**Kick-off: machine-tending robot arm**

Small machining shops load lathes and mills by hand and can't staff the late shift. They need a six-axis collaborative robot arm on a pedestal, complete with gripping tool. They run it themselves and pay for their own repairs. We plan 4,000 a year, at a middle price: purchase cost and downtime both count.

**Work**
- Payload 5 kg at the tool face, gripping tool included; reach 850 mm from the base axis.
- At that reach the tool face must point straight down anywhere from 400 to 900 mm above the floor.
- Workpieces are 45 to 55 mm across, round or flat-sided, up to 1.5 kg. The finished one comes out and the raw one goes in on a single visit to the machine.
- Each joint reaches at least 160°/s. Base and wrists turn at least 300° either way.

**Surroundings**
- Coolant mist and chips: IP54.
- People work alongside: ISO/TS 15066 applies.
- If power fails, the loaded arm must hold. An emergency stop must remove drive torque even if a processor hangs.

**Size**
- Arm below 23 kg, for two people to lift; everything together below 75 kg.
- The stand fits a 900 mm circle on a concrete floor.

**Interfaces**
- Tool face to ISO 9409-1-50-4-M6.
- Some customers bolt the arm to existing tables: four M8 threads on a 132 mm circle, with two 8 mm pins opposite each other on the same circle, midway between threads.
- The existing control cabinet gives 48 V DC, 12.5 A at most, and a two-wire bus through one cable. Its safety relay holds the bus wires at 12 V while running and grounds them on a stop. Mean draw: 200 W.

**Repair**
- A shop's fitter changes any joint on site with hand tools in under an hour.

Processes and suppliers are open.

The designer's answer:

### What full reach asks of the shoulder

The worst static case is the arm stretched out level. I carry the 5 kg on top of about 1.4 kg of grippers, although the memo counts them in, so that the drives keep a reserve. The tool face then lies up to 0.96 m from the shoulder axis: 6.4 kg × 9.81 × 0.96 m = 60 N m. The arm's own weight adds an estimated 64 N m, which makes 124 N m. By the same estimate the elbow needs 54 N m and wrist 1 needs 11 N m.

The upper arm is 425 mm long and the forearm 392.2 mm. The sideways steps leave the tool 133.3 mm beside the base axis. With the tool pointing down at 850 mm, the wrist can still move 347 mm above or below shoulder height. A shoulder at 778 mm therefore gives tool-face heights from 331 to 1,025 mm. A 593 mm column puts it there.

### Two joint sizes for six axes

Six individually sized joints would each fit their load best, but a shop would need six kinds of spare. One size throughout would be simplest to stock. A large joint weighs about 2.4 kg more than a small one, however, and three of them at the wrist would add 2.4 × 9.81 × (0.82 + 0.82 + 0.92) = 60 N m to a shoulder that has only 3 N m to spare. I use two sizes, three of each. The wrists' side ports differ, so a shop stocks four kinds of joint.

Both have a T-shaped housing: output at one end, electronics under a cap at the other, and a side port for a neighbouring link. Base and shoulder stand on their output flanges, so their housings turn. The elbow and wrists turn their flanges. The 131.2 mm step at the elbow lets the forearm fold beside the upper arm.

### Torque through a hollow middle

The wires must pass through each joint's axis, and play is magnified at the tool: 3 arc minutes in a planetary gear would be 0.8 mm at 920 mm. I choose hat-type strain wave gears with built-in crossed roller bearings, at 101:1.

| | Large | Small |
|---|---|---|
| Motor, lasting | 1.7 N m | 0.25 N m |
| Through the gear | 1.7 × 101 × 0.74 = 127 N m | 0.25 × 101 × 0.65 = 16 N m |
| Gear, lasting | 140 N m | 14 N m |
| Joint, rated / peak | 127 / 150 N m | 14 / 28 N m |
| Highest static need | 124 N m | 11 N m |

At 180°/s the motor turns at 3,030 rpm, and it is wound for 3,100. A hollow motor shaft runs in two ball bearings. Inside it, a slower tube fixed to the output carries the wires and, at its rear end, the absolute encoder's magnet ring.

### Holding when the power goes

A friction brake on each motor would hold without free travel, but it needs a longer, heavier joint. I use a thin four-toothed star wheel, pressed against the rotor hub by a wave spring. A spring lifts a pin into its path, and a solenoid holds the pin down while the arm runs. The wheel slips at 1.7 N m, or 172 N m at a large joint: above the 124 N m to hold and below the gear's repeated limit of 204 N m. Small joints slip at 30 N m, under their gear's 36.

The price is free travel. A quarter turn of the motor is 0.9° at the joint, so the shoulder alone can let the tool drop 15 mm before the pin catches. Elbow and wrist 1 can add to that.

For the emergency stop, the 12 V level on the bus wires alone enables each drive board's gate drivers and one of two switches in series with its solenoid. Grounding the pair, or breaking it, removes torque and drops the brakes without the processor.

### Connections a fitter can reach

Flange bolts put in from inside would lie hidden behind the gear and motor, so a joint would have to be stripped to remove it. At the large joints, two toothed lips are drawn together by half clamps with two M4 screws, all reached from outside. Fourteen teeth carry the torque. Two pins, 157.5° apart, keep the clamp from catching in a wrong position.

That clamp stands 9 mm outside its lip, a quarter of a wrist's radius, so the wrists use keyholes. Ten M3 screws stay in place while their heads pass through keyholes, and a 13° twist moves them 7.4 mm. A 7 mm washer leaves a 7.4 mm eye after 7.2 mm. A rubber ring covers each connection.

### Tubes and elbow

The upper tube is 86 mm across with 3 mm walls at its bonded ends. When the brake slips at 172 N m it sees 172,000 / 15,700 mm³ = 11 MPa, about 33 MPa beside the pin holes. 6061-T6 bears some 97 MPa in fatigue, so strength does not set its size. The forearm tube is 75 mm across. Both are drawn 6061 with turned flanges, bonded and cross-pinned. The elbow bend is sand cast in A356, because its curved hollow needs a core.

### Two workpieces, one visit

With a single gripper the finished part must be put down before the raw one is fetched. Two grippers side by side would need a sideways move inside the machine. I set two electric parallel grippers square to each other on a wedge, so half a turn of wrist 3 exchanges them.

The pads open to 62 mm and close to 38 mm. At 140 N a jaw and a wet friction of 0.2, the grip holds 2 × 0.2 × 140 = 56 N against a 15 N workpiece. A force sensor behind the tool flange is to feel contact, but needs a wider range than the 50 N drawn.

### Wires that twist, not bend

A power pair and a bus pair run from board to board. In each joint they twist between two rubber grips, one in the output tube and one above the drive board. In a small joint the grips are 85 mm apart, and a full turn takes up (2π × 1.6)² / (2 × 85) = 0.6 mm of the 3 mm slack. Neither twist nor pull reaches a plug.

### Standing still on the floor

The steel floor plate is 780 mm across and 9.53 mm thick. With payload the machine weighs 68.7 kg, or 674 N. Loose, it would tip at 674 × 0.39 = 263 N m, while I estimate 300 N m from the arm at full speed. Friction would hold only ⅔ × 0.4 × 674 × 0.39 = 70 N m of turning, against 150 N m from the base drive. A plate heavy enough to stand loose with a fifth in reserve takes the whole past 75 kg. Four M12 anchors solve both: tipping pulls one with at most 300 / 0.62 = 484 N, and the base brake's slip loads each sideways with 172 / (4 × 0.33) = 130 N, where sound concrete gives several kN.

### Making 4,000 a year

Each joint size needs 12,000 housings, which pays for die casting in A380; the castings have draft, cored pockets and machined seats. Caps are moulded in PC-ABS. Motor shafts, rotor hubs, output tubes and output flanges are turned steel with ground seats. Star wheels and slotted plates are stamped. The column is extruded, so its slots and screw holes come with the section. Gears, motors, encoders, bearings, solenoids, shaft seals, grippers and the force sensor are bought.

### Building and repairing it

Stator, shaft, brake and rotor go into the housing first, then gear and output flange, then mounting plate, encoder and board. The arm is built upward from the pedestal. To change a joint, the fitter removes the caps, unplugs the wires, rolls the rubber rings aside and opens two connections. A large joint's tube passes the plugs. In a wrist the contacts must first be unlatched from their plugs, which is slower.

### Check against the memo

- **Payload 5 kg:** met by the drives alone, on estimated masses: 111 of 127 N m at the shoulder with the grippers counted in, 124 with them as extra; to be confirmed by test. Acceleration must stay within the peaks. The force sensor's 50 N range is too small: taring doesn't widen it, and 5 × 9.81 = 49 N at rest leaves 1 N for motion and contact. A sensor of wider range must replace it before release.
- **Reach and height:** met; 331 to 1,025 mm at 850 mm.
- **Workpieces:** met; 38 to 62 mm. Two parts and the grippers weigh 4.4 kg.
- **Speed:** met for each joint, at 180°/s. At 160°/s and 124 N m the shoulder takes 124 × 2.79 / 0.74 = 468 W before motor losses, out of 600 W, so full speed at full load is to be tested, and heavy moves must share the supply.
- **Turning range:** met; 360° either way at base and wrists, limited by software without hard stops. The elbow is usable to about 160°. The grippers reach 88 mm sideways and can strike wrist 1 in folded poses, which the software must prevent.
- **Holding without power:** met for an arm at rest, after the free travel above. An arm caught moving down at full speed runs on while the brakes slip; how far is to be tested. At 3.0 m/s the load alone brings ½ × 6.4 × 3.0² = 29 J against the 172 − 124 = 48 N m that the brake has left over: 0.6 rad, or 0.58 m at the tool, before the arm's own mass and the gear's friction. That is far enough to strike someone beside the arm.
- **Work beside people, ISO/TS 15066:** missed. A safety-rated scanner must watch the floor round the stand, and the control must slow the arm before anyone comes within reach, to a speed that the run-on above and the contact limits allow, at a cost in cycle time. Still to be worked out are that speed, how far out the slowing must begin, how many scanners it takes to see past the column and the machine, and how the existing cabinet takes their signal and guards the lower speed, since its 12 V level knows only run and stop. The model doesn't have the scanner or this slowing yet. Until both work and the contact forces are tested, I don't release the arm for work beside people.
- **Emergency stop, IP54:** to be tested. Coolant can crack stressed PC-ABS, so the caps must prove themselves in the shops' coolants or get another plastic.
- **Mass:** arm 20.6 kg, whole 63.7 kg; met on estimate, to be weighed.
- **Floor space:** met; 780 mm, but only anchored for full speed.
- **Tool face and table pattern:** met; four M6 and a 6 mm pin hole on 50 mm, round a 31.5 mm recess; four 8.5 mm holes for M8 on 132 mm, with two 8 mm pin seats midway between them.
- **Supply limit and 200 W mean draw:** to be tested. One cable is enough: the base's four-pole socket takes power and bus, and bears 16 A against 12.5 A.
- **Joint change within an hour:** to be tested; the wrists are the slow case.
- **Cost:** not costed.

design.py (build123d, millimetres) builds the pieces and their assembly, and ends with product, the parts list, where each made piece names the folder of its shop programs. Its other words: bodies: what moves as one, the first standing still; joins: how the copies of a body hold; joints: a tree, each at 0 in the pose drawn; stops: copies that meet at the end of a range; couples: gears, screws, belts and cables; followers: pushed along until they touch; springs: their two ends; cables: drawn only; order: each copy with the way it comes from, and how far; show: about six seconds of the product at work; yearly: how many are made in a year; spec: the ratings, loads, sizes and flows of such a product; drives: what moves each axis; tools: tool points with their payload; tolerances: datums, sizes and fits that matter, by piece. Part 1 of 3:

FILE: design.py
"""Six-axis collaborative arm (5 kg, 850 mm) with a dual gripper, on a pedestal."""
from collections import defaultdict
from functools import cache
from math import cos, degrees, hypot, radians, sin, tan
from types import SimpleNamespace as Sizes

from build123d import *


# ---------------------------------------------------------------- Axes
SHOULDER_HEIGHT, SHOULDER_OFFSET = 162.5, 137.8
UPPER_ARM, ELBOW_OFFSET, FOREARM = 425, 131.2, 392.2
WRIST_1, WRIST_2, WRIST_3 = 126.7, 99.7, 99.6
POSE = {"base": -85.5, "shoulder": -19, "elbow": 138, "wrist 1": 254, "wrist 2": -85, "wrist 3": -4}
RATIO, SPEED, TRAVEL, PAYLOAD = 101, 180, 360, 5

# ---------------------------------------------------------------- Pedestal and base
FLOOR_D, FLOOR_T = 780, 9.53
ANCHOR, ANCHOR_R, COVER_D, COVER_T = 12, 330, 34, 0.3  # four countersunk M12 floor anchors, set on site, lie under stick-on covers
COLUMN, COLUMN_LENGTH, COLUMN_CORNER, COLUMN_GRID, COLUMN_THREAD = 80, 593, 4, 40, 24
T_SLOT = [(41, 5), (39, 4), (35.5, 4), (35.5, 10), (33, 10), (27.7, 4.5)]  # half an 8 mm slot: from the middle, across
ADAPTER_D, ADAPTER_T, EAR_R, EAR_W = 166, 12.7, 96, 30
SPARE_R, SPARE_D, SPARE_ANGLE = 77.5, 7, -24
FOOT_R, FOOT_H, FOOT_BOLT_R, FOOT_HOLE, FOOT_PIN, FOOT_PIN_DEPTH = 74.5, 20, 66, 8.5, 8, 10
FOOT_SLOT, BASE_WALL, SCOOP_Z, SCOOP_R = 2, 4, 23, 7.5
BASE_BORE_R, BASE_RIB, BASE_RIB_R, BASE_RIB_H, BASE_RIB_DRAFT, BASE_RIB_ROOT = 41.7, 4, 36, 28, 2, 0.8  # the cast bore of the base's neck, and its ribs
INLET_Z, INLET_X, INLET_SPOT, INLET_THREAD = 10.5, 73.3, 16, 12
MOUNT_Z = FLOOR_T + COLUMN_LENGTH + ADAPTER_T

# ---------------------------------------------------------------- Joint modules
# A module's z runs from its output face to its cap; its side port lies along +x. All inside sizes
# rated: the less of motor x ratio x efficiency (large 1.7 x 101 x 0.74 = 127, small 0.25 x 101 x 0.65 = 16) and the gear's lasting torque.
# gear_nm: the gear's lasting, repeated peak and momentary torque; the brakes slip under its repeated peak, at 172 and 30 N m.
LARGE = Sizes(
    name="Large", size=25, rated=127, peak=150, gear_nm=(140, 204, 369),
    r=58, port_r=57, blend=4, face=-69, end=-62.5, rim=35, slide_r=56.6,  # housing
    top=62, top_tilt=4, corner=18, port_corner=4.5, lean=3, bead=2.5,  # cap
    flange_t=12, grease_r=26, head_z=4.5,
    gear_r=55, seat=-23, brim=3.5, ring=22, spline_r=42.5, spline_t=10, pitch_r=31.8, gear_grams=(120, 480, 360, 175, 165, 3),
    m=4, screw=30, gear_bolt_r=51, gear_bolts=12, gear_bolt_angle=15, spline_bolt_r=38.5, spline_bolts=16,
    bearing=("6805", 25, 37, 7), tube_bearing=("6803", 17, 26, 5), shoulder_t=3, lock_d=39,
    shaft_seal=(30, 37, 4), tube_seal=(17, 25, 3), brim_ring=93, spline_ring=67, cord=1, key=(3, 8, 1.8),  # key: width, length, depth in the shaft
    shaft_d=28, shaft_bore=20, cam_seat=27, hub_seat=24, tube_d=19.05, tube_bore=14,
    stator_d=85, stator_bore=56, stack=16, rotor_bore=38, motor_grams=(510, 150), motor_nm=1.7, motor_amps=11,
    waves=4, brake_spring=(40, 0.5, 1.8), bearing_spring=(36, 0.35, 1.8), shim_d=42, clip_rim=(3.5, 5),  # springs: outside, strip, free height
    wheel_seat=30, clip=(28.6, 1.5, 1.6), brake_nm=1.7, disc_d=56, magnet_d=44, reader=(15, 32),
    room_r=54.8, post_r=47.5, posts=(45, 135, 225, 315), brake_plug=164,
    pin_r=47, pin_angle=180, pin_d=6, pin_head=10, pin_stem=14, pin_boss=12,
    plug_r=36.5, guard_r=32, guard_slots=(12, 17, 22, 27), guard_slot=2.6, grommet=14, board_hole=(13, 13), tube_angle=45, grip_squeeze=0.5, lead=1.8,
    channel=(18, 31), window=(12, 24, 31), pocket=(12, 21, 41.8))
SMALL = Sizes(
    name="Small", size=14, rated=14, peak=28, gear_nm=(14, 36, 70),
    r=38.5, port_r=37.5, blend=6, face=-54, end=-45.5, rim=24.5, slide_r=35.7,
    top=55.5, top_tilt=0, corner=10, port_corner=9, lean=1, bead=3.5,
    flange_t=9.5, grease_r=15.5, head_z=3,
    gear_r=35, seat=-21, brim=2.5, ring=14, spline_r=25, spline_t=6, pitch_r=17.8, gear_grams=(40, 145, 105, 42, 28, 2),
    m=3, screw=20, gear_bolt_r=32, gear_bolts=8, gear_bolt_angle=0, spline_bolt_r=22, spline_bolts=8,
    bearing=("6802", 15, 24, 5), tube_bearing=("6800", 10, 19, 5), shoulder_t=2, lock_d=26,
    shaft_seal=(18, 24, 3), tube_seal=(10, 15, 3), brim_ring=58, spline_ring=37.5, cord=0.6, key=(2, 6, 1.2),
    shaft_d=17, shaft_bore=12, cam_seat=16, hub_seat=14.5, tube_d=11.112, tube_bore=7.5,
    stator_d=50, stator_bore=30, stack=14, rotor_bore=22, motor_grams=(160, 30), motor_nm=0.25, motor_amps=1.7,
    waves=3, brake_spring=(26, 0.4, 1.7), bearing_spring=(23, 0.3, 1.7), shim_d=28, clip_rim=(2.6, 4),
    wheel_seat=20, clip=(19, 1.2, 1.3), brake_nm=0.3, disc_d=42, magnet_d=30, reader=(10.5, 24),
    room_r=35.7, post_r=30.5, posts=(60, 180, 300), brake_plug=166,
    pin_r=29, pin_angle=146, pin_d=4, pin_head=8, pin_stem=11, pin_boss=9,
    plug_r=23, guard_r=19.5, guard_slots=(8.5, 12.3, 16.1), guard_slot=1.8, grommet=11, board_hole=(11, 8), tube_angle=95, grip_squeeze=0.3, lead=1.2,
    channel=(14, 23), window=(10, 17, 23), pocket=(9.5, 17, 35))
# The lock ring clamps the inner bearing's outer ring, which so takes the wave generator's thrust both ways
LOCK_PITCH, LOCK_RELIEF, LOCK_THREAD, LOCK_COLLAR, LOCK_SLOT, LOCK_SLOT_DEPTH = 1, 2, 4, 2, 4, 1.2
ABUTMENT = 1.5  # of shoulder and lock ring on the outer ring
LIP_CONE = 20  # the lead-in of every shaft that enters a lip seal
for j in (LARGE, SMALL):
    j.spline_z = j.face + j.flange_t  # the gear's output face
    j.ring_z = j.seat - j.ring  # where the gear screws bear
    j.floor_z = -j.stack - 4  # the motor side of the bulkhead
    j.seal_z = j.floor_z - 1 - j.shaft_seal[2]  # the shaft seal, between the gear's grease and the motor
    j.shoulder_z = j.seal_z - j.shoulder_t  # the inner shaft bearing's back: against the housing's shoulder and the rotor hub's nose
    j.bearing_z = j.shoulder_z - j.bearing[3]  # its front: against the lock ring and the shaft's collar
    j.boss_z = j.bearing_z - LOCK_RELIEF - LOCK_THREAD
    j.mouth_r = j.gear_r + 0.3
    j.hub_r = j.wheel_seat / 2 + 2  # the code disc's hub
    j.magnet_bore = j.tube_bearing[1] + 6
    j.grommet_neck = j.grommet / 2 - 0.9
    j.drop_r = j.post_r + 2.3  # where wires pass the board's edge
LARGE.port = SHOULDER_OFFSET + LARGE.face
SMALL.port = WRIST_2 + SMALL.face
LONG_PORT = WRIST_1 + SMALL.face
BASE_H = SHOULDER_HEIGHT + LARGE.face
RIM_SLOPE, ROOM_DRAFT, POCKET_DRAFT, DECK_Z = 21, 1.2, 1.2, 0.5
SLEEVE_WALL, BOSS_D, BOSS_RIB, PORT_RIB, POST_SPOT, POST_THREAD = 2.5, 6, 3.5, 2, 7, 7
CAP_WALL, CAP_NOTCH, CAP_REBATE = 2, 7, 1.1
WASHER_D, WASHER_T = 6, 0.5  # seals a cap screw's hole
GASKET_T, GASKET_W, GASKET_GAP = 3, 3.2, 0.85  # closed-cell foam, squeezed to the gap and the cap's rebate: by 35%
GREASE_THREAD = 6.5
GLAND_W, GLAND_H = 1.35, 0.75  # the groove of a face O-ring, in cords
CAP_RIB, CAP_RIB_TOP = 1.6, 47  # the rib on a small cap's far side: degrees wide, height
PORT_SCREW, PORT_SCREW_AT, PORT_SCREW_SPOT, PORT_SCREW_THREAD = 2.5, (42.7, 0, 37.3), 5, 5  # on the cap side of wrist 1's port
FIT, BOND, BEARING_GRIP, DOWEL_GRIP = 0.02, 0.06, 0.01, 0.01  # on a diameter: pilot play, bond line, M7 seat or k5 journal, hole under an m6 dowel's size
PRESS = 0.0012  # the strain of a press fit between ground seats

# The motor and the stack behind it, alike in both sizes
MOTOR_SLOTS, MOTOR_POLES, COIL_END, AIR_GAP = 18, 16, 3, 0.5
WHEEL_Z, WHEEL_T, WHEEL_TEETH = 5, 1.52, 4
STAR_ROOT_R, STAR_BLEND = 15.5, 40  # the large star wheel's arms: where their flanks meet, and the radius that joins them
PRELOAD_GAP, BRAKE_GAP, SHIM_T = 1, 1.2, 1  # the room for each wave spring; the shim is picked to set the brake's slip
SHIM_Z = WHEEL_Z + WHEEL_T + BRAKE_GAP
CLIP_Z = SHIM_Z + SHIM_T
SHAFT_TOP, TUBE_SEAL_Z, HUB_TOP, LEAD_IN = 10, 10.5, 17, 1
DISC_Z, DISC_T, DISC_HUB = 12, 0.6, 4.5
SET_SCREW, SET_SCREW_Z, SET_SCREW_ANGLE = 3, 26.4, 205  # both encoder hubs are held by an M2 set screw, so that the joint comes apart
PLATE_Z, PLATE_T, BOARD_T, GUARD_T = 18, 6.35, 1.6, 1.21
STANDOFFS = {"Plate standoff": (PLATE_Z, 6), "Board standoff": (10, 11), "Guard standoff": (8, 6), "Cap standoff": (5, 5), "Tool standoff": (5, 3.5)}  # length, stud
PLATE_TOP = PLATE_Z + PLATE_T
BOARD_Z = PLATE_TOP + STANDOFFS["Board standoff"][0]
BOARD_TOP = BOARD_Z + BOARD_T
GUARD_Z = BOARD_TOP + STANDOFFS["Guard standoff"][0]
MAGNET_Z, MAGNET_T, TUBE_TOP = 27.85, 1.5, 31
READER_ANGLE, READER_W, READER_T, HEAD_T, READER_SCREWS = 262, 16, 3, 4.5, 9
PIN_HEAD_H, PIN_LIFT = 4.2, 3
SPRING_D, SPRING_WIRE, SPRING_FREE, SPRING_FITTED, SPRING_HOLE = 3.6, 0.3, 13, 7, 4
SOLENOID_D, SOLENOID_H, SOLENOID_THREAD = 11, 17, 6
HEAT_PAD, HEAT_PAD_R, HEAT_PAD_ANGLES = (16, 14, 11), 32.5, (226, 300)  # from a large board's bridge to the mounting plate, squeezed by 1 mm
TALL_PLUG, TUBE_BUS_PLUG, MOTOR_PLUG, POWER_SIDE, BUS_SIDE, ENCODER_SIDE = 26, 60, 206, 3.8, -5.6, 5.8  # the tall plugs stand under the high side of a large cap
PEG_HOLE, PEG_AHEAD = 3, 4.32  # a wrist socket's peg, from its pins
POWER_PIN_HOLE, POWER_PEG_HOLE, POWER_PEG = 1.8, 1.6, (-3.25, 3.48)  # a power socket's pins and peg


def plug_sizes(width, depth, height, pitch, pins=0, exit_z=0, inset=0):
    """Plugged together. A flat plug has its pins behind its middle, stands further in, and lets its wires out sideways at exit_z."""
    return Sizes(width=width, depth=depth, height=height, pitch=pitch, pins=pins, exit_z=exit_z, inset=inset)


PLUGS = {"Power plug": plug_sizes(8.7, 8, 17, 3.96),  # DF63, latching
         "Wrist plug": plug_sizes(9.7, 17.6, 7.4, 3, pins=-7.8, exit_z=2.3, inset=4.8),  # Micro-Fit+, latching
         "Bus plug": plug_sizes(5.9, 4.5, 8, 2), "Tool plug": plug_sizes(5.9, 9.6, 4.8, 2, pins=-3.45, exit_z=2.3),  # PH, upright and flat
         "Motor plug": plug_sizes(9.9, 5.7, 8, 3),
         **{name: plug_sizes(width, 3.2, 5.7, 1.25) for name, width in (("Brake plug", 4.3), ("Encoder plug", 9.3), ("Socket plug", 11.8))}}  # PicoBlade

# The two pairs of wires twist between two rubber grips: the wire clamp in the output tube's mouth and the grommet in the slotted plate.
# at: a pair's holes in a grip, which lie outside (-) or inside (+) the bend that follows; lane: its place in the port's window
POWER = Sizes(d=1.9, bend=5.8, at=-1, lane=1.1, port="port", tube="tube", tool="Wrist plug", colour="red")
BUS = Sizes(d=1.3, bend=4, at=1.3, lane=-2.7, port="port bus", tube="tube bus", tool="Tool plug", colour="white")
GRIP_WEB, GRIP_COLLAR, GRIP_LENGTH = 0.5, 1, 8  # the tube's bore and the grommet's tie squeeze them by a joint's grip_squeeze on the radius
GROMMET_FLAT, GROMMET_NECK, TIE_W, TIE_T, TIE_HEAD = 0.8, 4.5, 2.5, 1, (3.5, 4.5, 4.5)

# Clamped connection of the large joints: toothed lips, drawn together by two half clamps
LIP_R, LIP_T, NECK_R, NECK_BORE_R, NECK, FLANK = 47.5, 2, 45, 42.5, 5.5, 30
TEETH, TOOTH_H, TOOTH_R, NOTCH, LIP_RELIEF = 16, 1.2, 43, 1.4, 0.1
# Two dowels, one tooth short of opposite, stand in place of teeth. Off their recesses they hold the lips further apart than the clamp's groove can catch
CLOCK_PIN, CLOCK_LENGTH, CLOCK_PROUD, CLOCK_R, CLOCK_RECESS = 3, 10, 4, 42, 3.5
CLOCK_ANGLES = (0, 180 - 360 / TEETH)
TOOTH_ANGLES = [360 * k / TEETH for k in range(TEETH) if 360 * k / TEETH not in CLOCK_ANGLES]
SHOULDER_R, SHOULDER_FLARE = 58, 4  # the shoulders between which the flat ring is squeezed
CLAMP_R, CLAMP_W, CLAMP_GAP, CLAMP_SCREW_Y, CLAMP_SEAT, CLAMP_RECESS, CLAMP_THREAD = 56.5, 10.4, 1.2, 52.3, 5, 8, 8
RIB_SINK = CLOCK_PROUD + 0.5  # the port's ribs end behind its face, level with the floor of the pins' recesses

# Keyhole connection of the small joints: ten M3, five a side, and a pin that ends the twist.
KEY_R, KEY_HOLE, KEY_SLOT, KEY_TWIST, KEY_THREAD, KEY_PIN, KEY_PIN_DEPTH = 32.5, 7.4, 3.4, 13, 7.5, 3, 5
KEY_SCREW, KEY_WASHER_D, KEY_WASHER_T = 10, 7, 0.8
KEY_CORNER_R, FOREARM_NECK_R, FOREARM_NECK_T = 28.7, 27.7, 4  # the neck runs into the rim with a radius that ends inside the eyes
KEY_ANGLES = [a for a in range(30, 360, 30) if a != 180]
KEY_RIM_R, KEY_RIM_T, KEY_HUB_R, KEY_PILOT_R, KEY_PILOT_H, KEY_RECESS = 38, 3.5, 28.3, 28.5, 1, 1.5
MARK_D, MARK_DEPTH = 1.5, 2  # the hole in an output flange's rim, opposite the pin
BAND_SEAT_R, BAND_Z, BAND_T, BAND_STRETCH, BAND_SQUEEZE = 37, 2.5, 1.5, 0.7, 0.3  # stretch: on the radius
BAND_END = SMALL.end - SMALL.face

# ---------------------------------------------------------------- Links and tool
UPPER_D, UPPER_WALL, UPPER_BORE_R, FLARE_END, FLARE_R, SPIGOT = 86, 3, 39.45, 26, 16, 18
FOREARM_D, FOREARM_WALL, FOREARM_BORE_R, FOREARM_COLLAR = 75, 2, 35.1, 10.5
TUBE_PIN, TUBE_PIN_LENGTH, TUBE_PIN_HOLE, TUBE_PINS = 2, 6, 2.1, (7.5, 14.5)  # two cross pins clock each bonded flange; from the tube's end
# pins: their direction at the tube's two ends; on the upper tube and at the elbow
UPPER_LINK = Sizes(name="Upper", d=UPPER_D, wall=UPPER_WALL, bore=UPPER_BORE_R, collar=FLARE_END, pins=(0, 0))
FOREARM_LINK = Sizes(name="Forearm", d=FOREARM_D, wall=FOREARM_WALL, bore=FOREARM_BORE_R, collar=FOREARM_COLLAR, pins=(180, 0))
BEND_X, BEND_Z, BEND_WALL, BEND_BORE_R, BEND_FLANGE = 76, ELBOW_OFFSET + LARGE.face, 4.5, 26, 12
UPPER_LINK.length = UPPER_ARM - 2 * (LARGE.port + FLARE_END)
FOREARM_LINK.length = FOREARM - SMALL.port - BEND_X - 2 * FOREARM_COLLAR
TOOL_LENGTH, TOOL_R, TOOL_ROOM_R, TOOL_WEB, TOOL_WEB_T = WRIST_3 + SMALL.face, 37.5, 27, 20, 4
SENSOR_D, SENSOR_T, SENSOR_BOLT_R, SENSOR_BOLT_ANGLE, SENSOR_PILOT = 60, 12, 22, 22.5, 20
SENSOR_THREAD = 7
DOWEL, DOWEL_LENGTH, DOWEL_SLOT = 3, 8, 1  # half in each piece: they clock both faces of the sensor and place the grippers
SENSOR_SEAT, SENSOR_CORD, SENSOR_GROOVE, SENSOR_GLAND = 2, 2.5, 3.4, 1.9  # the O-ring round the sensor's fixed end is squeezed by 24%
TOOL_BOARD_D, TOOL_BOARD_FLATS, TOOL_BOARD_HOLES, TOOL_WIRE_R, SOCKET_PLUG_R, SENSOR_PLUG_R = 52, 46, 34, 8, 17, 18
SOCKET_Z, SOCKET_X, SOCKET_FLAT, SOCKET_ANGLE = 13, 36.6, 12.7, 270  # M8 x 1 socket, IEC 61076-2-104
TOOL_THREAD = 6.5  # the tool housing's ten M3 end short of the socket's thread, which passes under one of them
SEAM_Z, SEAM_W, SEAM_DEPTH = 5, 0.5, 0.2  # the fine line round the tool housing
# ISO 9409-1-50-4-M6
ISO_D, ISO_H, ISO_BOLT_R, ISO_RECESS, ISO_RECESS_H, ISO_PIN, ISO_PIN_DEPTH = 63, 6.5, 25, 31.5, 6, 6, 6
TOOL_FLANGE_T = TOOL_LENGTH - TOOL_WEB - TOOL_WEB_T - SENSOR_T
WEDGE_W, WEDGE_L, WEDGE_EDGE, WEDGE_PILOT, WEDGE_PLAY, WEDGE_SEAT = 66, 70, 6, 3, 0.1, 8
GRIPPER, GRIPPER_BOLT, GRIPPER_SEAT, GRIPPER_THREAD = (44, 76, 34), (16.5, 29), 22, 9
JAW, RACK, JAW_Y, JAW_STROKE, PINION_R, PINION_SHAFT = (20, 20, 8.5), (5, 30, 4), 25, 12, 4.5, (4, 10)
FINGER_W, FINGER_L, FINGER_T, FINGER_FOOT, FINGER_OUT, FINGER_HOLES = 28, 52, 9, 6, 15, 11
TENON_Y, TENON_W, TENON_H = 7.5, 3, 1.5  # the jaw's cross tenon places the finger and takes the grip force
PAD_T, PAD_L, VEE_W, VEE_DEPTH = 1.5, 30, 10, 3  # the finger's rubber pad, with a vee for round work

# ---------------------------------------------------------------- Standard sizes
PITCH = {2: 0.4, 2.5: 0.45, 3: 0.5, 4: 0.7, 6: 1, 8: 1.25, 10: 1.5}
CORE = {2: 1.6, 2.5: 2.05, 3: 2.5, 4: 3.3, 6: 5, 8: 6.8, 10: 8.5}
CLEAR = {2: 2.4, 3: 3.4, 4: 4.5, 6: 6.6, 8: 9, 10: 11, 12: 13.5}
COUNTERBORE = {2: 4.4, 3: 6, 4: 7.5, 6: 11}
CAP_HEAD = {2: (3.8, 1.5), 3: (5.5, 2.5), 4: (7, 3), 6: (10, 5), 8: (13, 6), 10: (16, 8)}  # head, key
SUNK_HEAD = {10: 22.4, 12: 26.9}
BUTTON_HEAD = {2.5: (4.7, 1.4, 1.5), 3: (5.7, 1.65, 2)}  # head, height, key
UP = (Align.CENTER, Align.CENTER, Align.MIN)
DOWN = (Align.CENTER, Align.CENTER, Align.MAX)


# ================================================================ Sketches and features
def slope(angle):
    return tan(radians(angle))


def tight(d):
    """The shaft that is pressed into a bore of d."""
    return round(d * (1 + PRESS), 3)


def polar(r, angle):
    return r * cos(radians(angle)), r * sin(radians(angle))


def bolt_circle(r, count, start=0):
    return [polar(r, start + 360 * k / count) for k in range(count)]


def level(points, z):
    return [(x, y, z) for x, y in points]


def outline(corners, plane=Plane.XY):
    """A closed outline. A corner's third number is its chamfer or, if negative, its radius."""
    if sum(a[0] * b[1] - b[0] * a[1] for a, b in zip(corners, corners[1:] + corners[:1])) < 0:
        corners = corners[::-1]
    with BuildSketch(plane) as sketch:
        Polygon(*[c[:2] for c in corners], align=None)
        for x, y, size in (c for c in corners if len(c) == 3):
            corner = sketch.vertices().sort_by_distance((x, y, 0))[0]
            if size > 0:
                chamfer(corner, size)
            else:
                fillet(corner, -size)
    return sketch.sketch


def section(corners):
    """Half the section of a round piece, in (radius, z)."""
    return outline(corners, Plane.XZ)


def arc_slots(r, width, spans, plane=Plane.XY):
    with BuildSketch(plane) as sketch:
        for start, end in spans:
            SlotArc(Edge.make_three_point_arc(polar(r, start), polar(r, (start + end) / 2), polar(r, end)), width)
    return sketch.sketch


def lobed(r, lobes, blend):
    """A disc with round-ended arms: (radius of the end's centre, angle, width)."""
    with BuildSketch() as sketch:
        Circle(r)
        for reach, angle, width in lobes:
            with Locations(polar(reach / 2, angle)):
                SlotCenterToCenter(reach, width, rotation=angle)
        fillet([v for v in sketch.vertices() if abs(hypot(v.X, v.Y) - r) < 0.01 and abs(v.Y) > 0.01], blend)
    return sketch.sketch


def drill(d, depth):
    Cylinder(d / 2, depth, align=DOWN, mode=Mode.SUBTRACT)


def drill_depth(m, thread):
    return thread + 2 * PITCH[m]


def tap(m, depth):
    """A blind thread, with its drilled run-out."""
    drill(m, depth)
    drill(CORE[m], drill_depth(m, depth))


def port_frame(reach):
    """The face of a side port: z out of it, x toward its first pin."""
    return Pos(reach, 0, 0) * Rot(0, 90, 0)


def rim_plane(j, lift=0):
    return Plane(Pos(0, 0, j.rim) * Rot(0, -RIM_SLOPE, 0)).offset(lift)


def flank(r):
    """How far a lip's flank lies behind its face."""
    return LIP_T + (LIP_R - r) * slope(FLANK)


def lip(face, way):
    """A clamp lip from its face to its neck."""
    return [(LIP_R, face), (LIP_R, face + way * LIP_T), (NECK_R, face + way * flank(NECK_R))]


CLOCK_PINS = [polar(CLOCK_R, a) for a in CLOCK_ANGLES]


@cache
def tooth_ring():
    """The radial vees of a toothed face at z = 0, pointing to -z."""
    half = NOTCH / slope(FLANK)
    with BuildPart() as vees:
        for angle in TOOTH_ANGLES:
            extrude(outline([(-half, 0), (0, -NOTCH), (half, 0)], Plane.YZ.rotated((0, 0, angle)).offset(NECK_BORE_R - 1)), LIP_R - NECK_BORE_R + 2)
    return vees.part


@cache
def notches():
    """The vees, the clocking pins' recesses, and a relief of the face between them: the teeth bear on their flanks alone."""
    with BuildPart() as part:
        add(tooth_ring())
        Cylinder(LIP_R + 0.5, LIP_RELIEF, align=DOWN)
        with Locations(CLOCK_PINS):
            Cylinder(CLOCK_RECESS / 2, RIB_SINK, align=DOWN)
    return part.part


@cache
def teeth():
    with BuildPart() as part:
        revolve(section([(TOOTH_R, 0), (TOOTH_R, -TOOTH_H), (LIP_R, -TOOTH_H), (LIP_R, 0)]), Axis.Z)
        add(tooth_ring(), mode=Mode.INTERSECT)
    return part.part


def toothed_face():
    """The side of a clamped connection that carries the teeth and the clocking pins."""
    add(teeth())
    with Locations([Pos(*at) * Rot(180, 0, 0) for at in CLOCK_PINS]):
        drill(CLOCK_PIN - DOWEL_GRIP, CLOCK_LENGTH - CLOCK_PROUD + 0.5)


def radial(r, z, angle=0):
    """A frame on a round face: z out of it."""
    return Rot(0, 0, angle) * Pos(0, 0, z) * port_frame(r)


def dowel_seat(slot=0):
    """The hole, or the slot along x, into which a dowel's free half slides."""
    with BuildSketch() as sketch:
        SlotCenterToCenter(slot, DOWEL + FIT) if slot else Circle((DOWEL + FIT) / 2)
    return sketch.sketch


def keyholes():
    with BuildSketch() as sketch:
        add(arc_slots(KEY_R, KEY_SLOT, [(a, a + KEY_TWIST) for a in [0] + KEY_ANGLES]))
        with Locations([polar(KEY_R, a + KEY_TWIST) for a in KEY_ANGLES]):
            Circle(KEY_HOLE / 2)
    return sketch.sketch


def screw_face(frame, thread=KEY_THREAD):
    """The side of a keyhole connection that carries the screws: pilot recess, ten M3, pin hole."""
    with Locations(frame):
        drill(2 * KEY_PILOT_R, KEY_RECESS)
        with Locations([polar(KEY_R, a) for a in KEY_ANGLES]):
            tap(3, thread)
        with Locations((KEY_R, 0)):
            drill(KEY_PIN - DOWEL_GRIP, KEY_PIN_DEPTH + 1)


# ================================================================ Pedestal and base
COLUMN_HOLES = [(x * COLUMN_GRID / 2, y * COLUMN_GRID / 2) for x, y in ((1, 1), (-1, 1), (-1, -1), (1, -1))]
ANCHORS = bolt_circle(ANCHOR_R, 4, 45)
FOOT_BOLTS = bolt_circle(FOOT_BOLT_R, 4, 45)
FOOT_PINS = bolt_circle(FOOT_BOLT_R, 2, 90)


def make_floor_plate():
    with BuildPart() as part:
        Cylinder(FLOOR_D / 2, FLOOR_T, align=UP)
        with Locations(Rot(180, 0, 0)), Locations(COLUMN_HOLES):
            CounterSinkHole(CLEAR[10] / 2, SUNK_HEAD[10] / 2 + 0.1, FLOOR_T, 90)
        with Locations(level(ANCHORS, FLOOR_T)):
            CounterSinkHole(CLEAR[ANCHOR] / 2, SUNK_HEAD[ANCHOR] / 2 + 0.1, FLOOR_T, 90)  # ISO 10642 heads
    return part.part


def make_anchor_cover():
    with BuildPart() as part:
        Cylinder(COVER_D / 2, COVER_T, align=UP)
    return part.part


def column_section():
    with BuildSketch() as sketch:
        RectangleRounded(COLUMN, COLUMN, COLUMN_CORNER)
        slot = outline(T_SLOT + [(x, -y) for x, y in reversed(T_SLOT)])
        with PolarLocations(0, 4):
            with Locations((0, COLUMN_GRID / 2), (0, -COLUMN_GRID / 2)):
                add(slot, mode=Mode.SUBTRACT)
            with Locations((28, 0)):
                RectangleRounded(17, 14, 2, mode=Mode.SUBTRACT)  # side chambers
        RectangleRounded(30, 30, 6, mode=Mode.SUBTRACT)  # middle chamber
        with Locations(COLUMN_HOLES):
            Circle(CORE[10] / 2, mode=Mode.SUBTRACT)
    return sketch.sketch


def make_column():
    with BuildPart() as part:
        extrude(column_section(), COLUMN_LENGTH)
        with Locations(Pos(0, 0, COLUMN_LENGTH), Rot(180, 0, 0)), Locations(COLUMN_HOLES):
            drill(10, COLUMN_THREAD)
    return part.part


def adapter_outline():
    with BuildSketch() as sketch:
        Circle(ADAPTER_D / 2)
        for angle in (45, 135):
            Rectangle(2 * EAR_R, EAR_W, rotation=angle)
        fillet([v for v in sketch.vertices() if abs(v.Y) > 1], 5)
    return sketch.sketch


def make_adapter():
    with BuildPart() as part:
        extrude(adapter_outline(), ADAPTER_T)
        for points, d in ((COLUMN_HOLES, CLEAR[10]), (FOOT_BOLTS, 8), (FOOT_PINS, FOOT_PIN - DOWEL_GRIP), (bolt_circle(SPARE_R, 4, SPARE_ANGLE), SPARE_D)):
            with Locations(level(points, ADAPTER_T)):
                drill(d, ADAPTER_T)
    return part.part


def scoops(grow, floor):
    """The four upright vees over the base's bolts."""
    nose = FOOT_BOLT_R - (SCOOP_R + grow) / sin(radians(35))
    with BuildPart() as part:
        for angle in range(45, 360, 90):
            vee = [(nose, 0, -SCOOP_R - grow), (nose + 45, -45 * slope(35)), (nose + 45, 45 * slope(35))]
            extrude(outline(vee, Plane.XY.rotated((0, 0, angle)).offset(floor)), BASE_H - floor, taper=-1)
    return part.part


def base_skin(neck):
    with BuildPart() as part:
        revolve(section([(0, 0), (FOOT_R, 0), (FOOT_R - 0.4, FOOT_H, -20), (SHOULDER_R, BASE_H - NECK), *neck]), Axis.Z)
        add(scoops(0, SCOOP_Z), mode=Mode.SUBTRACT)
    return part.part


def base_ribs(ceiling, top):
    """Ribs between the notches lead the arm's tilting moment from the clamp lip past the neck into the wall"""
    with BuildPart() as part:
        with BuildSketch(Plane.XY.offset(top)), PolarLocations(SHOULDER_R, TEETH, 180 / TEETH):
            SlotOverall(2 * (SHOULDER_R - BASE_RIB_R), BASE_RIB)
        extrude(amount=-BASE_RIB_H, taper=BASE_RIB_DRAFT)
        revolve(section([(0, ceiling), (BASE_RIB_R, ceiling), (SHOULDER_R + 2, top - BASE_RIB_H), (0, top - BASE_RIB_H)]), Axis.Z, mode=Mode.SUBTRACT)
    return part.part


def base_room():
    """The hollow of the base, with the neck's ribs, the backs of the scoops and the bosses of bolts, pins and socket left standing"""
    inner, ceiling, top = FOOT_R - BASE_WALL, BASE_H - NECK - BASE_WALL, BASE_H + 1
    hollow = section([(0, -1), (inner, -1), (inner - 0.6, FOOT_H - 1), (SHOULDER_R - BASE_WALL - 0.5, ceiling, -2), (BASE_BORE_R + 0.5, ceiling, -2), (BASE_BORE_R, top), (0, top)])
    with BuildPart() as part:
        cone, ribs = revolve(hollow, Axis.Z), base_ribs(ceiling, top)
        add(ribs, mode=Mode.SUBTRACT)
        fillet(new_edges(cone, ribs, combined=part.part).filter_by_position(Axis.Z, 0, BASE_H), BASE_RIB_ROOT)
        add(scoops(BASE_WALL, SCOOP_Z - 5), mode=Mode.SUBTRACT)
        for r, angles, width, height in ((FOOT_BOLT_R, range(45, 360, 90), 13.5, SCOOP_Z), (FOOT_BOLT_R, (90, 270), 12, ceiling - 10), (FOOT_R + 1.5, (0,), 16, 2 * FOOT_H)):
            with BuildSketch(Plane.XY.offset(-1)), Locations([Rot(0, 0, a) * Pos(r + 5, 0) for a in angles]):
                SlotCenterToCenter(10, width)
            extrude(amount=height, taper=-1, mode=Mode.SUBTRACT)
        with BuildPart():
            with Locations(level(FOOT_PINS, -1)):
                Cone(3.7, 2.4, ceiling - 10, align=UP)
            revolve(hollow, Axis.Z, mode=Mode.INTERSECT)
    return part.part


def make_base():
    with BuildPart() as part:
        add(base_skin([(NECK_R, BASE_H - NECK), *lip(BASE_H, -1)[::-1], (0, BASE_H)]))
        add(base_room(), mode=Mode.SUBTRACT)
        with Locations((0, 0, BASE_H)):
            add(notches(), mode=Mode.SUBTRACT)
        with Locations(level(FOOT_BOLTS, SCOOP_Z)):
            drill(FOOT_HOLE, SCOOP_Z)
        with BuildSketch():  # a hole and a slot for the two pins
            with Locations(FOOT_PINS[0]):
                Circle(FOOT_PIN / 2)
            with Locations(FOOT_PINS[1]):
                SlotCenterToCenter(FOOT_SLOT, FOOT_PIN + 2 * FIT, rotation=90)
        extrude(amount=FOOT_PIN_DEPTH, mode=Mode.SUBTRACT)
        with Locations(Pos(0, 0, INLET_Z) * port_frame(INLET_X)):
            Cylinder(INLET_SPOT / 2, 3, align=UP, mode=Mode.SUBTRACT)
            drill(INLET_THREAD, 8)
    return part.part


# ================================================================ Housings
def housing_body(j):
    """Barrel and side port, blended."""
    with BuildPart() as part:
        Cylinder(j.r, 4 * j.r, rotation=(0, 0, 180))
        with Locations(port_frame(0)):
            Cylinder(j.port_r, 3 * j.r, align=UP)
        fillet(part.edges().filter_by(GeomType.BSPLINE), j.blend)
        if j is LARGE:  # the port flares to the flat ring's shoulder
            flare = [(j.port_r - 1, -NECK - SHOULDER_FLARE), (SHOULDER_R, -NECK - 1), (SHOULDER_R, 0), (j.port_r - 1, 0)]
            revolve(port_frame(j.port) * section(flare), Axis.X)
    return part.part


def housing_skin(j, reach):
    """The body, cut off at the sloping rim and at its two faces."""
    with BuildPart() as part:
        add(housing_body(j))
        split(bisect_by=rim_plane(j), keep=Keep.BOTTOM)
        split(bisect_by=Plane.XY.offset(j.end), keep=Keep.TOP)
        split(bisect_by=Plane.YZ.offset(reach), keep=Keep.BOTTOM)
    return part.part


def gear_bolts(j):
    return bolt_circle(j.gear_bolt_r, j.gear_bolts, j.gear_bolt_angle)


def gear_thread(j):
    return j.screw - j.ring + 1


def gear_seat(j):
    """Turned: the slide ring's seat, then mouth, pilot and seat for the gear."""
    return [(j.slide_r + 0.3, j.end), (j.slide_r, j.end + 0.3), (j.slide_r, j.end + 5.5), (j.mouth_r, j.end + 7), (j.mouth_r, j.seat - 6),
            (j.gear_r, j.seat - 5), (j.gear_r, j.seat), (j.spline_r + 3, j.seat)]


def gear_recess(j):
    """As cast: the room behind the flexspline, and the bearing boss that reaches into it."""
    boss = j.lock_d / 2 + 2.5
    return [(j.spline_r + 2.5, j.seat + 0.5), (boss + 0.7, j.seat + 0.5, -0.8), (boss, j.boss_z)]


def lock_seat(j):
    """Turned: the lock ring's thread and its relief."""
    r, relief = j.lock_d / 2, j.bearing_z - LOCK_RELIEF
    return [(r + 0.2, j.boss_z), (r, j.boss_z + 0.2), (r, relief), (r + 0.1, relief), (r + 0.1, j.bearing_z)]


def bearing_seat(j):
    """Turned: the seat and the shoulder of the inner shaft bearing."""
    r = (j.bearing[2] - BEARING_GRIP) / 2
    return [(r + 0.4, j.bearing_z), (r, j.bearing_z + 0.4), (r, j.shoulder_z), (j.bearing[2] / 2 - ABUTMENT, j.shoulder_z)]


def seal_seat(j):
    """Turned behind that shoulder: the seat of the shaft seal, which comes from the motor's side."""
    r = j.shaft_seal[1] / 2
    return [(j.bearing[2] / 2 - ABUTMENT, j.seal_z), (r, j.seal_z), (r, j.floor_z - LEAD_IN), (r + LEAD_IN * slope(LIP_CONE), j.floor_z)]


def winding_room(j):
    return [(j.stator_d / 2 - 1.5, j.floor_z, -0.8), (j.stator_d / 2 - 1.2, -j.stack)]


def board_room(j):
    return [(j.room_r, DECK_Z, -0.8), (j.room_r + j.top * slope(ROOM_DRAFT), DECK_Z + j.top), (0, DECK_Z + j.top)]


def sleeve_pockets(j):
    """The cored ring round the stator's sleeve, with the ribbed bosses of gear screws, standoffs and brake pin left standing."""
    low, high = j.seat + drill_depth(j.m, gear_thread(j)) + 1.5, DECK_Z + 0.5
    inner, outer, lean = j.stator_d / 2 + SLEEVE_WALL, j.room_r - 1, (high - j.floor_z) * slope(POCKET_DRAFT)
    bosses = [(j.gear_bolt_r, angle, j.m + 3, BOSS_RIB, low) for angle in range(j.gear_bolt_angle, 360, 360 // j.gear_bolts)]
    bosses += [(j.post_r, angle, BOSS_D, BOSS_RIB, high) for angle in j.posts] + [(j.pin_r, j.pin_angle, j.pin_boss, BOSS_RIB, high)]
    with BuildPart() as part:
        revolve(Rot(0, 0, 180) * section([(inner, high), (inner + lean, j.floor_z, -0.8), (outer - lean, j.floor_z, -0.8), (outer, high)]), Axis.Z)
        for r, angle, d, rib, top in bosses:
            side = [(min(inner - 1, r - 4.5), rib / 2), (r - 1, d / 2), (r + 1, d / 2), (max(outer + 1, r + 4.5), rib / 2)]
            extrude(outline(side + [(x, -y) for x, y in reversed(side)], Plane.XY.rotated((0, 0, angle)).offset(top)), j.floor_z - top - 1, taper=-1, mode=Mode.SUBTRACT)
    return part.part


def port_pocket(j, start):
    """The room between two radial ribs; a small port's ribs end in the bosses of its screws."""
    outer, half = j.pocket[2], PORT_RIB / 2
    boss = [(KEY_R - 3.6, half, -1), (KEY_R - 1.2, BOSS_D / 2, -2), (outer, BOSS_D / 2, -1)]
    side = [(start, half, -1 if j is SMALL else -1.5), *(boss if j is SMALL else [(outer, half, -1.8)])]
    side = [(*tuple(Vector(x, y).rotate(Axis.Z, -15))[:2], r) for x, y, r in side]
    return outline(side + [(outer + 0.2, 0, -8)] + [(x, -y, r) for x, y, r in reversed(side)])


def port_pockets(j, reach):
    """Cored pockets between the side port's radial ribs, the channel for the wires and, on a large port, the groove round the neck."""
    near, far, _ = j.pocket
    width, length = j.channel
    face = Plane(port_frame(reach + 1))
    depth = reach + 1 - j.r / 4
    draft = POCKET_DRAFT * (j.port - j.r / 4) / depth
    with BuildPart() as part:
        for angle in range(-165, 180, 30):
            extrude(face.location * Rot(0, 0, angle) * port_pocket(j, far if abs(angle) > 120 else near), -depth, taper=draft)
        with BuildSketch(face), Locations((-length / 2, 0)):
            SlotCenterToCenter(length, width)
        extrude(amount=-depth, taper=draft)
        if j is LARGE:
            inner, outer, lean = LIP_R + 0.5, j.port_r - 2.2, depth * slope(POCKET_DRAFT)
            revolve(port_frame(reach) * section([(inner, 1 - NECK), (inner + lean, -depth), (outer - lean, -depth), (outer, 1 - NECK)]), Axis.X)
        Cylinder(j.r - 0.8, 4 * j.r, rotation=(0, 0, 180), mode=Mode.SUBTRACT)
    return part.part


def wire_window(j):
    width, low, high = j.window
    with BuildSketch() as sketch, Locations((-(low + high) / 2, 0)):
        SlotCenterToCenter(high - low, width)
    return sketch.sketch


def housing(j, reach):
    port, stator = port_frame(reach), j.stator_d / 2
    with BuildPart() as part:
        add(housing_skin(j, reach - NECK * (j is LARGE)))
        if j is LARGE:
            revolve(port * section([(0, 0), *lip(0, -1), (NECK_R, -NECK), (0, -NECK)]), Axis.X)
            with Locations(port):
                drill(2 * NECK_BORE_R, RIB_SINK)
                add(notches(), mode=Mode.SUBTRACT)
        else:
            screw_face(port)
        inside = [(0, j.end), *gear_seat(j), *gear_recess(j), *lock_seat(j), *bearing_seat(j), *seal_seat(j), *winding_room(j),
                  (stator, -j.stack), (stator, DECK_Z), *board_room(j)]
        revolve(Rot(0, 0, 180) * section(inside), Axis.Z, mode=Mode.SUBTRACT)
        add(sleeve_pockets(j), mode=Mode.SUBTRACT)
        add(port_pockets(j, reach), mode=Mode.SUBTRACT)
        extrude(port_frame(j.r + 1) * wire_window(j), -8, mode=Mode.SUBTRACT)
        with Locations([Pos(x, y, j.seat) * Rot(180, 0, 0) for x, y in gear_bolts(j)]):
            tap(j.m, gear_thread(j))
        with Locations([polar(j.post_r, a) for a in j.posts]):
            Cylinder(POST_SPOT / 2, 1, align=UP, mode=Mode.SUBTRACT)
            tap(3, POST_THREAD)
        with Locations(polar(j.pin_r, j.pin_angle)):
            Cylinder((j.pin_head + 1) / 2, 1, align=UP, mode=Mode.SUBTRACT)
            drill(j.pin_d, j.pin_stem + 1)
            drill(SPRING_HOLE, j.pin_stem + SPRING_FITTED)
    return part.part


def make_large_housing():
    return housing(LARGE, LARGE.port)


def make_small_housing():
    return housing(SMALL, SMALL.port)


def make_wrist_1_housing():
    """The small housing's casting, with one tapped hole more."""
    with BuildPart() as part:
        add(housing(SMALL, SMALL.port))
        with Locations(PORT_SCREW_AT):
            Cylinder(PORT_SCREW_SPOT / 2, 3, align=UP, mode=Mode.SUBTRACT)
            tap(PORT_SCREW, PORT_SCREW_THREAD)
    return part.part


def make_long_port_housing():
    return housing(SMALL, LONG_PORT)


# ================================================================ Caps
def cap_ring(far, near):
    """A section of a cap, round as seen along the axis, through (x, z) on the far side and on the port side."""
    middle, along = (Vector(far[0], 0, far[1]) + Vector(near[0], 0, near[1])) / 2, Vector(near[0] - far[0], 0, near[1] - far[1])
    with BuildSketch(Plane(middle, x_dir=along, z_dir=along.cross(Vector(0, 1, 0)))) as sketch:
        Ellipse(along.length / 2, along.X / 2)
    return sketch.sketch


def on_rim(j, r, lift):
    z = j.rim + GASKET_GAP / cos(radians(RIM_SLOPE)) + lift
    return (-r, z - r * slope(RIM_SLOPE)), (r, z + r * slope(RIM_SLOPE))


def cap_body(j, wall):
    """The cap as a solid: bead, leaning skirt, round shoulder and flat crown. With a wall, the room inside."""
    r, rows = j.r + 0.1, []
    for angle in (5, 20, 35, 50, 65, 78, 87):
        out, up = polar(1, angle)
        far, near = j.corner + j.lean - r - (j.corner - wall) * out, r - 0.1 - j.corner + (j.corner - wall) * out
        rows.append(((far, j.top + far * slope(j.top_tilt) - j.corner + (j.corner - wall) * up),
                     (near, j.top + near * slope(j.top_tilt) - j.port_corner + (j.port_corner - wall) * up)))
    with BuildPart() as part:
        loft([cap_ring(*row) for row in rows])
        loft([cap_ring(*on_rim(j, r - wall, -1 if wall else j.bead)), cap_ring(*rows[0])], ruled=True)
        if wall:  # the gasket's rebate
            loft([cap_ring(*on_rim(j, r - 0.15, -1)), cap_ring(*on_rim(j, r - 0.2, CAP_REBATE / cos(radians(RIM_SLOPE))))], ruled=True)
        else:
            loft([cap_ring(*on_rim(j, r + 0.9, 0)), cap_ring(*on_rim(j, r + 0.85, j.bead))], ruled=True)
        if not wall and j is SMALL:  # the raised pad over the solenoid, and the rib under the far screw
            with BuildPart():
                revolve(Rot(0, 0, j.pin_angle - 12) * section([(r - 1.5, 0), (r + 0.55, 0), (r, 38), (r - 1.5, 39)]), Axis.Z, 24)
                revolve(Rot(0, 0, 180 - CAP_RIB / 2) * section([(r - 1.5, 0), (r + 0.7, 0), (r - 0.75, CAP_RIB_TOP), (r - 1.5, CAP_RIB_TOP + 1)]), Axis.Z, CAP_RIB)
                split(bisect_by=rim_plane(j, GASKET_GAP + 1), keep=Keep.TOP)
    return part.part


def cap_seat(j, angle):
    """Height of a standoff's top; on the high side of a large cap there is one standoff more."""
    raised = j is LARGE and cos(radians(angle)) > 0
    return GUARD_Z + GUARD_T + STANDOFFS["Cap standoff"][0] + raised * STANDOFFS["Guard standoff"][0]


def cap_notches(j, wall):
    """The recesses for the screw heads, open outward. With a wall, their backs."""
    with BuildPart() as part:
        for angle in j.posts:
            with BuildSketch(Plane.XY.offset(cap_seat(j, angle) + CAP_WALL - wall)), Locations(polar(j.post_r + 6, angle)):
                SlotCenterToCenter(12, CAP_NOTCH + 1.6 * wall, rotation=angle)
            extrude(amount=12, taper=-5)
    return part.part


def cap(j):
    with BuildPart() as part:
        add(cap_body(j, 0))
        add(cap_notches(j, 0), mode=Mode.SUBTRACT)
        with BuildPart(mode=Mode.SUBTRACT):
            add(cap_body(j, CAP_WALL))
            add(cap_notches(j, CAP_WALL), mode=Mode.SUBTRACT)
        with Locations([(*polar(j.post_r, a), cap_seat(j, a) + CAP_WALL) for a in j.posts]):
            drill(CLEAR[3], CAP_WALL)
    return part.part


def make_large_cap():
    return cap(LARGE)


def make_small_cap():
    return cap(SMALL)


def make_gasket(j):
    r, stretch = j.r - 0.3, 1 / cos(radians(RIM_SLOPE))
    with BuildPart() as part:
        with BuildSketch():
            Ellipse(r * stretch, r)
            Ellipse((r - GASKET_W) * stretch, r - GASKET_W, mode=Mode.SUBTRACT)
        extrude(amount=GASKET_T)
    return part.part


# ================================================================ Turned pieces of a joint
def turned(profile):
    with BuildPart() as part:
        revolve(section(profile), Axis.Z)
    return part.part


def ring(bore, d, height):
    return turned([(bore / 2, 0), (d / 2, 0), (d / 2, height), (bore / 2, height)])


def keyhole_rim(neck):
    """From the pilot on the face round the rim to the neck behind it."""
    pilot = KEY_PILOT_R - FIT
    return [(pilot, -KEY_PILOT_H, 0.3), (pilot, 0), (KEY_RIM_R, 0, 0.3), (KEY_RIM_R, BAND_Z), (BAND_SEAT_R, BAND_Z), (BAND_SEAT_R, KEY_RIM_T), (neck, KEY_RIM_T, neck - KEY_CORNER_R)]


def flange_floor(j):
    return j.flange_t - j.bearing[3] - PRELOAD_GAP


def output_flange_profile(j):
    bore, seat, skirt = j.tube_bearing[1] / 2, (j.bearing[2] + FIT) / 2, j.flange_t + 2.5
    front = [(bore, 0), *lip(0, 1), (NECK_R, skirt, 0.3)] if j is LARGE else [(bore, -KEY_PILOT_H), *keyhole_rim(KEY_HUB_R), (KEY_HUB_R, skirt, 0.3)]
    return front + [(j.spline_r, skirt, 0.4), (j.spline_r, j.flange_t), (seat, j.flange_t, 0.4), (seat, flange_floor(j)), (bore, flange_floor(j), 0.3)]


def spline_bolts(j):
    return bolt_circle(j.spline_bolt_r, j.spline_bolts, 180 / j.spline_bolts)


def make_output_flange(j):
    front = 0 if j is LARGE else KEY_PILOT_H
    with BuildPart() as part:
        revolve(section(output_flange_profile(j)), Axis.Z)
        if j is LARGE:
            toothed_face()
        else:
            extrude(keyholes(), KEY_RIM_T, mode=Mode.SUBTRACT)
            with Locations(radial(KEY_RIM_R, BAND_Z / 2, 180)):
                drill(MARK_D, MARK_DEPTH)
        with Locations(Pos(0, 0, -front) * Rot(180, 0, 0)):
            with Locations(spline_bolts(j)):
                drill(COUNTERBORE[j.m], front + j.head_z)
                drill(CLEAR[j.m], front + j.flange_t)
            with Locations((j.grease_r, 0)):
                drill(3, GREASE_THREAD)
                drill(CORE[3], front + j.flange_t)
    return part.part


def motor_shaft_profile(j):
    bore, journal, cam, hub = j.shaft_bore / 2, (j.bearing[1] + BEARING_GRIP) / 2, tight(j.cam_seat) / 2, tight(j.hub_seat) / 2
    nose, shoulder = j.spline_z - j.bearing[3], j.spline_z + j.spline_t
    return [(bore, nose), (journal, nose, 0.4), (journal, j.spline_z), (cam, j.spline_z), (cam, shoulder), (j.shaft_d / 2, shoulder), (j.shaft_d / 2, j.bearing_z),
            (journal, j.bearing_z), (journal, j.shoulder_z - LEAD_IN), (hub, j.shoulder_z), (hub, SHAFT_TOP, 0.4), (bore, SHAFT_TOP)]


def key_frame(j):
    """The floor of the wave generator's keyway, DIN 6885 A."""
    return radial(j.cam_seat / 2 - j.key[2], j.spline_z + (1 + j.spline_t) / 2)


def make_key(j):
    width, length, _ = j.key
    with BuildPart() as part:
        with BuildSketch():
            SlotOverall(length, width)
        extrude(amount=width)
    return part.part


def make_motor_shaft(j):
    with BuildPart() as part:
        revolve(section(motor_shaft_profile(j)), Axis.Z)
        add(key_frame(j) * make_key(j), mode=Mode.SUBTRACT)
    return part.part


def lock_ring_profile(j):
    """Its nose bears on the outer ring alone."""
    bore, r, front = j.bearing[2] / 2 - ABUTMENT, j.lock_d / 2, j.boss_z - LOCK_COLLAR
    return [(bore, front), (r - 0.7, front), (r - 0.7, j.boss_z - 0.7), (r, j.boss_z), (r, j.bearing_z, 1.2), (bore, j.bearing_z)]


def make_lock_ring(j):
    with BuildPart() as part:
        revolve(section(lock_ring_profile(j)), Axis.Z)
        with BuildSketch(Plane.XY.offset(j.boss_z - LOCK_COLLAR)):  # four slots for a tubular driver
            for angle in (0, 90):
                Rectangle(j.lock_d, LOCK_SLOT, rotation=angle)
        extrude(amount=LOCK_SLOT_DEPTH, mode=Mode.SUBTRACT)
    return part.part

def rotor_hub_profile(j):
    """Its hardened nose enters the shaft seal from the back, is the lip's track, and stops on the bearing's inner ring."""
    bore, magnets, seat, seal = j.hub_seat / 2, (j.rotor_bore - BOND) / 2, j.wheel_seat / 2, j.tube_seal[1] / 2
    groove, _, width = j.clip
    nose, track = j.shaft_d / 2, j.shaft_seal[0] / 2
    return [(bore, j.shoulder_z, 0.3), (nose, j.shoulder_z), (track, j.shoulder_z + (track - nose) / slope(LIP_CONE)), (track, -j.stack),
            (magnets, -j.stack, 0.4), (magnets, 0), (j.rotor_bore / 2 + 1.5, 0), (j.rotor_bore / 2 + 1.5, WHEEL_Z), (seat, WHEEL_Z),
            (seat, CLIP_Z + j.clip[1] - width), (groove / 2, CLIP_Z + j.clip[1] - width), (groove / 2, CLIP_Z + j.clip[1]), (seat, CLIP_Z + j.clip[1]),
            (seat, DISC_Z, 0.3), (seat - 1 - FIT, DISC_Z), (seat - 1 - FIT, HUB_TOP, 0.3), (seal, HUB_TOP, 0.4), (seal, TUBE_SEAL_Z), (bore, TUBE_SEAL_Z)]


def make_rotor_hub(j):
    return turned(rotor_hub_profile(j))


def output_tube_profile(j):
    """The rear journal runs in the rotor hub's seal and is a slip fit in its bearing."""
    bore, seat, journal = j.tube_bore / 2, tight(j.tube_bearing[1]) / 2, (j.tube_bearing[1] - BEARING_GRIP) / 2
    front, back = j.face + flange_floor(j), SHAFT_TOP
    return [(bore, j.face, 0.3), (seat, j.face, 0.4), (seat, front), (j.tube_d / 2, front), (j.tube_d / 2, back), (journal, back),
            (journal, TUBE_TOP - 0.5 / slope(LIP_CONE)), (journal - 0.5, TUBE_TOP), (bore, TUBE_TOP, 0.3)]


def make_output_tube(j):
    return turned(output_tube_profile(j))


def encoder_hub_profile(j):
    bore = (j.tube_bearing[1] + FIT) / 2
    foot, boss, rim = bore + 1.2, j.magnet_bore / 2 - FIT, j.magnet_d / 2 - 4.5  # the foot stands on the bearing's inner ring
    return [(bore, PLATE_TOP, 0.3), (foot, PLATE_TOP), (foot, PLATE_TOP + 0.4), (boss, PLATE_TOP + 0.4, 0.3), (boss, MAGNET_Z + MAGNET_T),
            (rim, MAGNET_Z + MAGNET_T), (rim, TUBE_TOP), (bore, TUBE_TOP)]


def make_encoder_hub(j):
    with BuildPart() as part:
        revolve(section(encoder_hub_profile(j)), Axis.Z)
        with Locations(radial(j.magnet_bore / 2, SET_SCREW_Z, 90)):
            drill(2, SET_SCREW + 1)
    return part.part


def slide_ring_profile(j):
    bore, spigot, rim = j.slide_r - 1.6, j.slide_r + 0.04, SHOULDER_R if j is LARGE else BAND_SEAT_R - 0.2
    return [(bore, -1), (rim, -1), (rim, 0), (spigot, 0), (spigot, 2.5, 0.4), (bore, 2.5)]


def make_slide_ring(j):
    return turned(slide_ring_profile(j))


def flat_ring_profile(j):
    """It is moulded under size, and seals against the slide ring and the fixed shoulder."""
    seat, low, high = (CLAMP_R, -NECK - BAND_SQUEEZE, NECK + BAND_SQUEEZE) if j is LARGE else (BAND_SEAT_R, BAND_Z, BAND_END - 0.1)
    bore = seat - BAND_STRETCH
    return [(bore, low), (seat + BAND_T, low, -0.6), (seat + BAND_T, high, -0.6), (bore, high)]


def make_flat_ring(j):
    return turned(flat_ring_profile(j))


def wire_holes():
    with BuildSketch() as sketch:
        for pair in (POWER, BUS):
            with Locations((pair.at, 0)), GridLocations(0, pair.d + GRIP_WEB, 1, 2):
                Circle(pair.d / 2)
    return sketch.sketch


def make_wire_clamp(j):
    """Moulded over size: the tube's bore squeezes it onto the wires. The knife slits through which they are laid in are left out"""
    r, collar = j.tube_bore / 2 + j.grip_squeeze, j.tube_bearing[1] / 2 - 0.1
    with BuildPart() as part:
        revolve(section([(0, -GRIP_COLLAR), (collar, -GRIP_COLLAR, -0.5), (collar, 0), (r, 0), (r, GRIP_LENGTH, 0.8), (0, GRIP_LENGTH)]), Axis.Z)
        extrude(wire_holes(), GRIP_LENGTH, both=True, mode=Mode.SUBTRACT)
    return part.part


def grommet_seat(j):
    """Two flats keep the grommet from turning."""
    with BuildSketch() as sketch:
        Circle(j.grommet / 2)
        Rectangle(j.grommet - 2 * GROMMET_FLAT, j.grommet + 1, mode=Mode.INTERSECT)
    return sketch.sketch


def make_grommet(j):
    """Slit like the wire clamp. The tie squeezes its neck onto the wires, and keeps it in the plate."""
    neck, collar, top = j.grommet_neck, j.grommet / 2 + 0.8, GUARD_T + GRIP_COLLAR
    with BuildPart() as part:
        revolve(section([(0, -GROMMET_NECK), (neck, -GROMMET_NECK, 0.5), (neck, GUARD_T), (collar, GUARD_T), (collar, top, -0.5), (0, top)]), Axis.Z)
        extrude(grommet_seat(j), GUARD_T)
        extrude(wire_holes(), GROMMET_NECK, both=True, mode=Mode.SUBTRACT)
    return part.part


def brake_pin_profile(j):
    stem, head = (j.pin_d - 0.05) / 2, j.pin_head / 2
    return [(0, -j.pin_stem), (stem, -j.pin_stem, 0.3), (stem, 0), (head, 0), (head, PIN_HEAD_H, 0.4), (0, PIN_HEAD_H)]


def make_brake_pin(j):
    return turned(brake_pin_profile(j))


def make_brake_spring():
    return ring(SPRING_D - 2 * SPRING_WIRE, SPRING_D, SPRING_FITTED)


# ================================================================ Flat pieces of a joint
def star_corners(j):
    """Four arms, each with a tooth that the brake pin can catch: light and tapered on the large wheel, scalloped on the small one"""
    tip = j.pin_r - j.pin_head / 2 + 2
    tooth = [(tip, -1.5, -1), (tip, 1.5, -1)]
    if j is LARGE:
        arm = [*tooth, (*polar(STAR_ROOT_R, 45), -STAR_BLEND)]
    else:
        arm = [(tip - 6.5, -tip / 4, -1.5), (tip - 3.5, -2.2, -1.5), *tooth, (tip - 3.5, 2.2, -1.5), (tip - 6.5, tip / 4, -1.5),
               (*polar(j.wheel_seat / 2 + 4, 45), -tip / 4)]
    return [(*tuple(Vector(x, y).rotate(Axis.Z, 360 * k / WHEEL_TEETH))[:2], r) for k in range(WHEEL_TEETH) for x, y, r in arm]


def make_brake_wheel(j):
    with BuildPart() as part:
        extrude(outline(star_corners(j)), WHEEL_T)
        Hole(j.wheel_seat / 2 + 0.1)
    return part.part


def reader_screws(j):
    return [tuple(Vector(j.reader[1] - 3.5, side * READER_SCREWS / 2).rotate(Axis.Z, READER_ANGLE))[:2] for side in (1, -1)]


def mounting_plate_outline(j):
    return lobed(j.post_r - 5, [*((j.post_r, a, 7) for a in j.posts), (j.pin_r, j.pin_angle, 10)], 1.5)


def make_mounting_plate(j):
    seat, width = j.tube_bearing[2] - BEARING_GRIP, j.tube_bearing[3]
    with BuildPart() as part:
        extrude(mounting_plate_outline(j), PLATE_T)
        revolve(section([(0, 0), (seat / 2 - 1.5, 0), (seat / 2 - 1.5, PLATE_T - width), (seat / 2, PLATE_T - width), (seat / 2, PLATE_T - 0.3), (seat / 2 + 0.3, PLATE_T), (0, PLATE_T)]), Axis.Z, mode=Mode.SUBTRACT)
        for points, d in (([polar(j.post_r, a) for a in j.posts], 3.2), ([polar(j.pin_r, j.pin_angle)], SOLENOID_THREAD), (reader_screws(j), CLEAR[2])):
            with Locations(level(points, PLATE_T)):
                drill(d, PLATE_T)
    return part.part


def guard_spans(j, k):
    """The curved slots of the k-th ring; their bridges are staggered from ring to ring."""
    bridge = degrees((j.guard_slot + 2.5) / 2 / j.guard_slots[k])
    return [(90 * k + a + bridge, 90 * k + a + 180 - bridge) for a in (0, 180)]


def make_slotted_plate(j):
    with BuildPart() as part:
        with BuildSketch():
            add(lobed(j.guard_r, [(j.post_r, a, 7) for a in j.posts], 3))
            add(grommet_seat(j), rotation=j.tube_angle, mode=Mode.SUBTRACT)
            for k, r in enumerate(j.guard_slots):
                add(arc_slots(r, j.guard_slot, guard_spans(j, k)), mode=Mode.SUBTRACT)
            with Locations([polar(j.post_r, a) for a in j.posts]):
                Circle(CLEAR[3] / 2, mode=Mode.SUBTRACT)
        extrude(amount=GUARD_T)
    return part.part
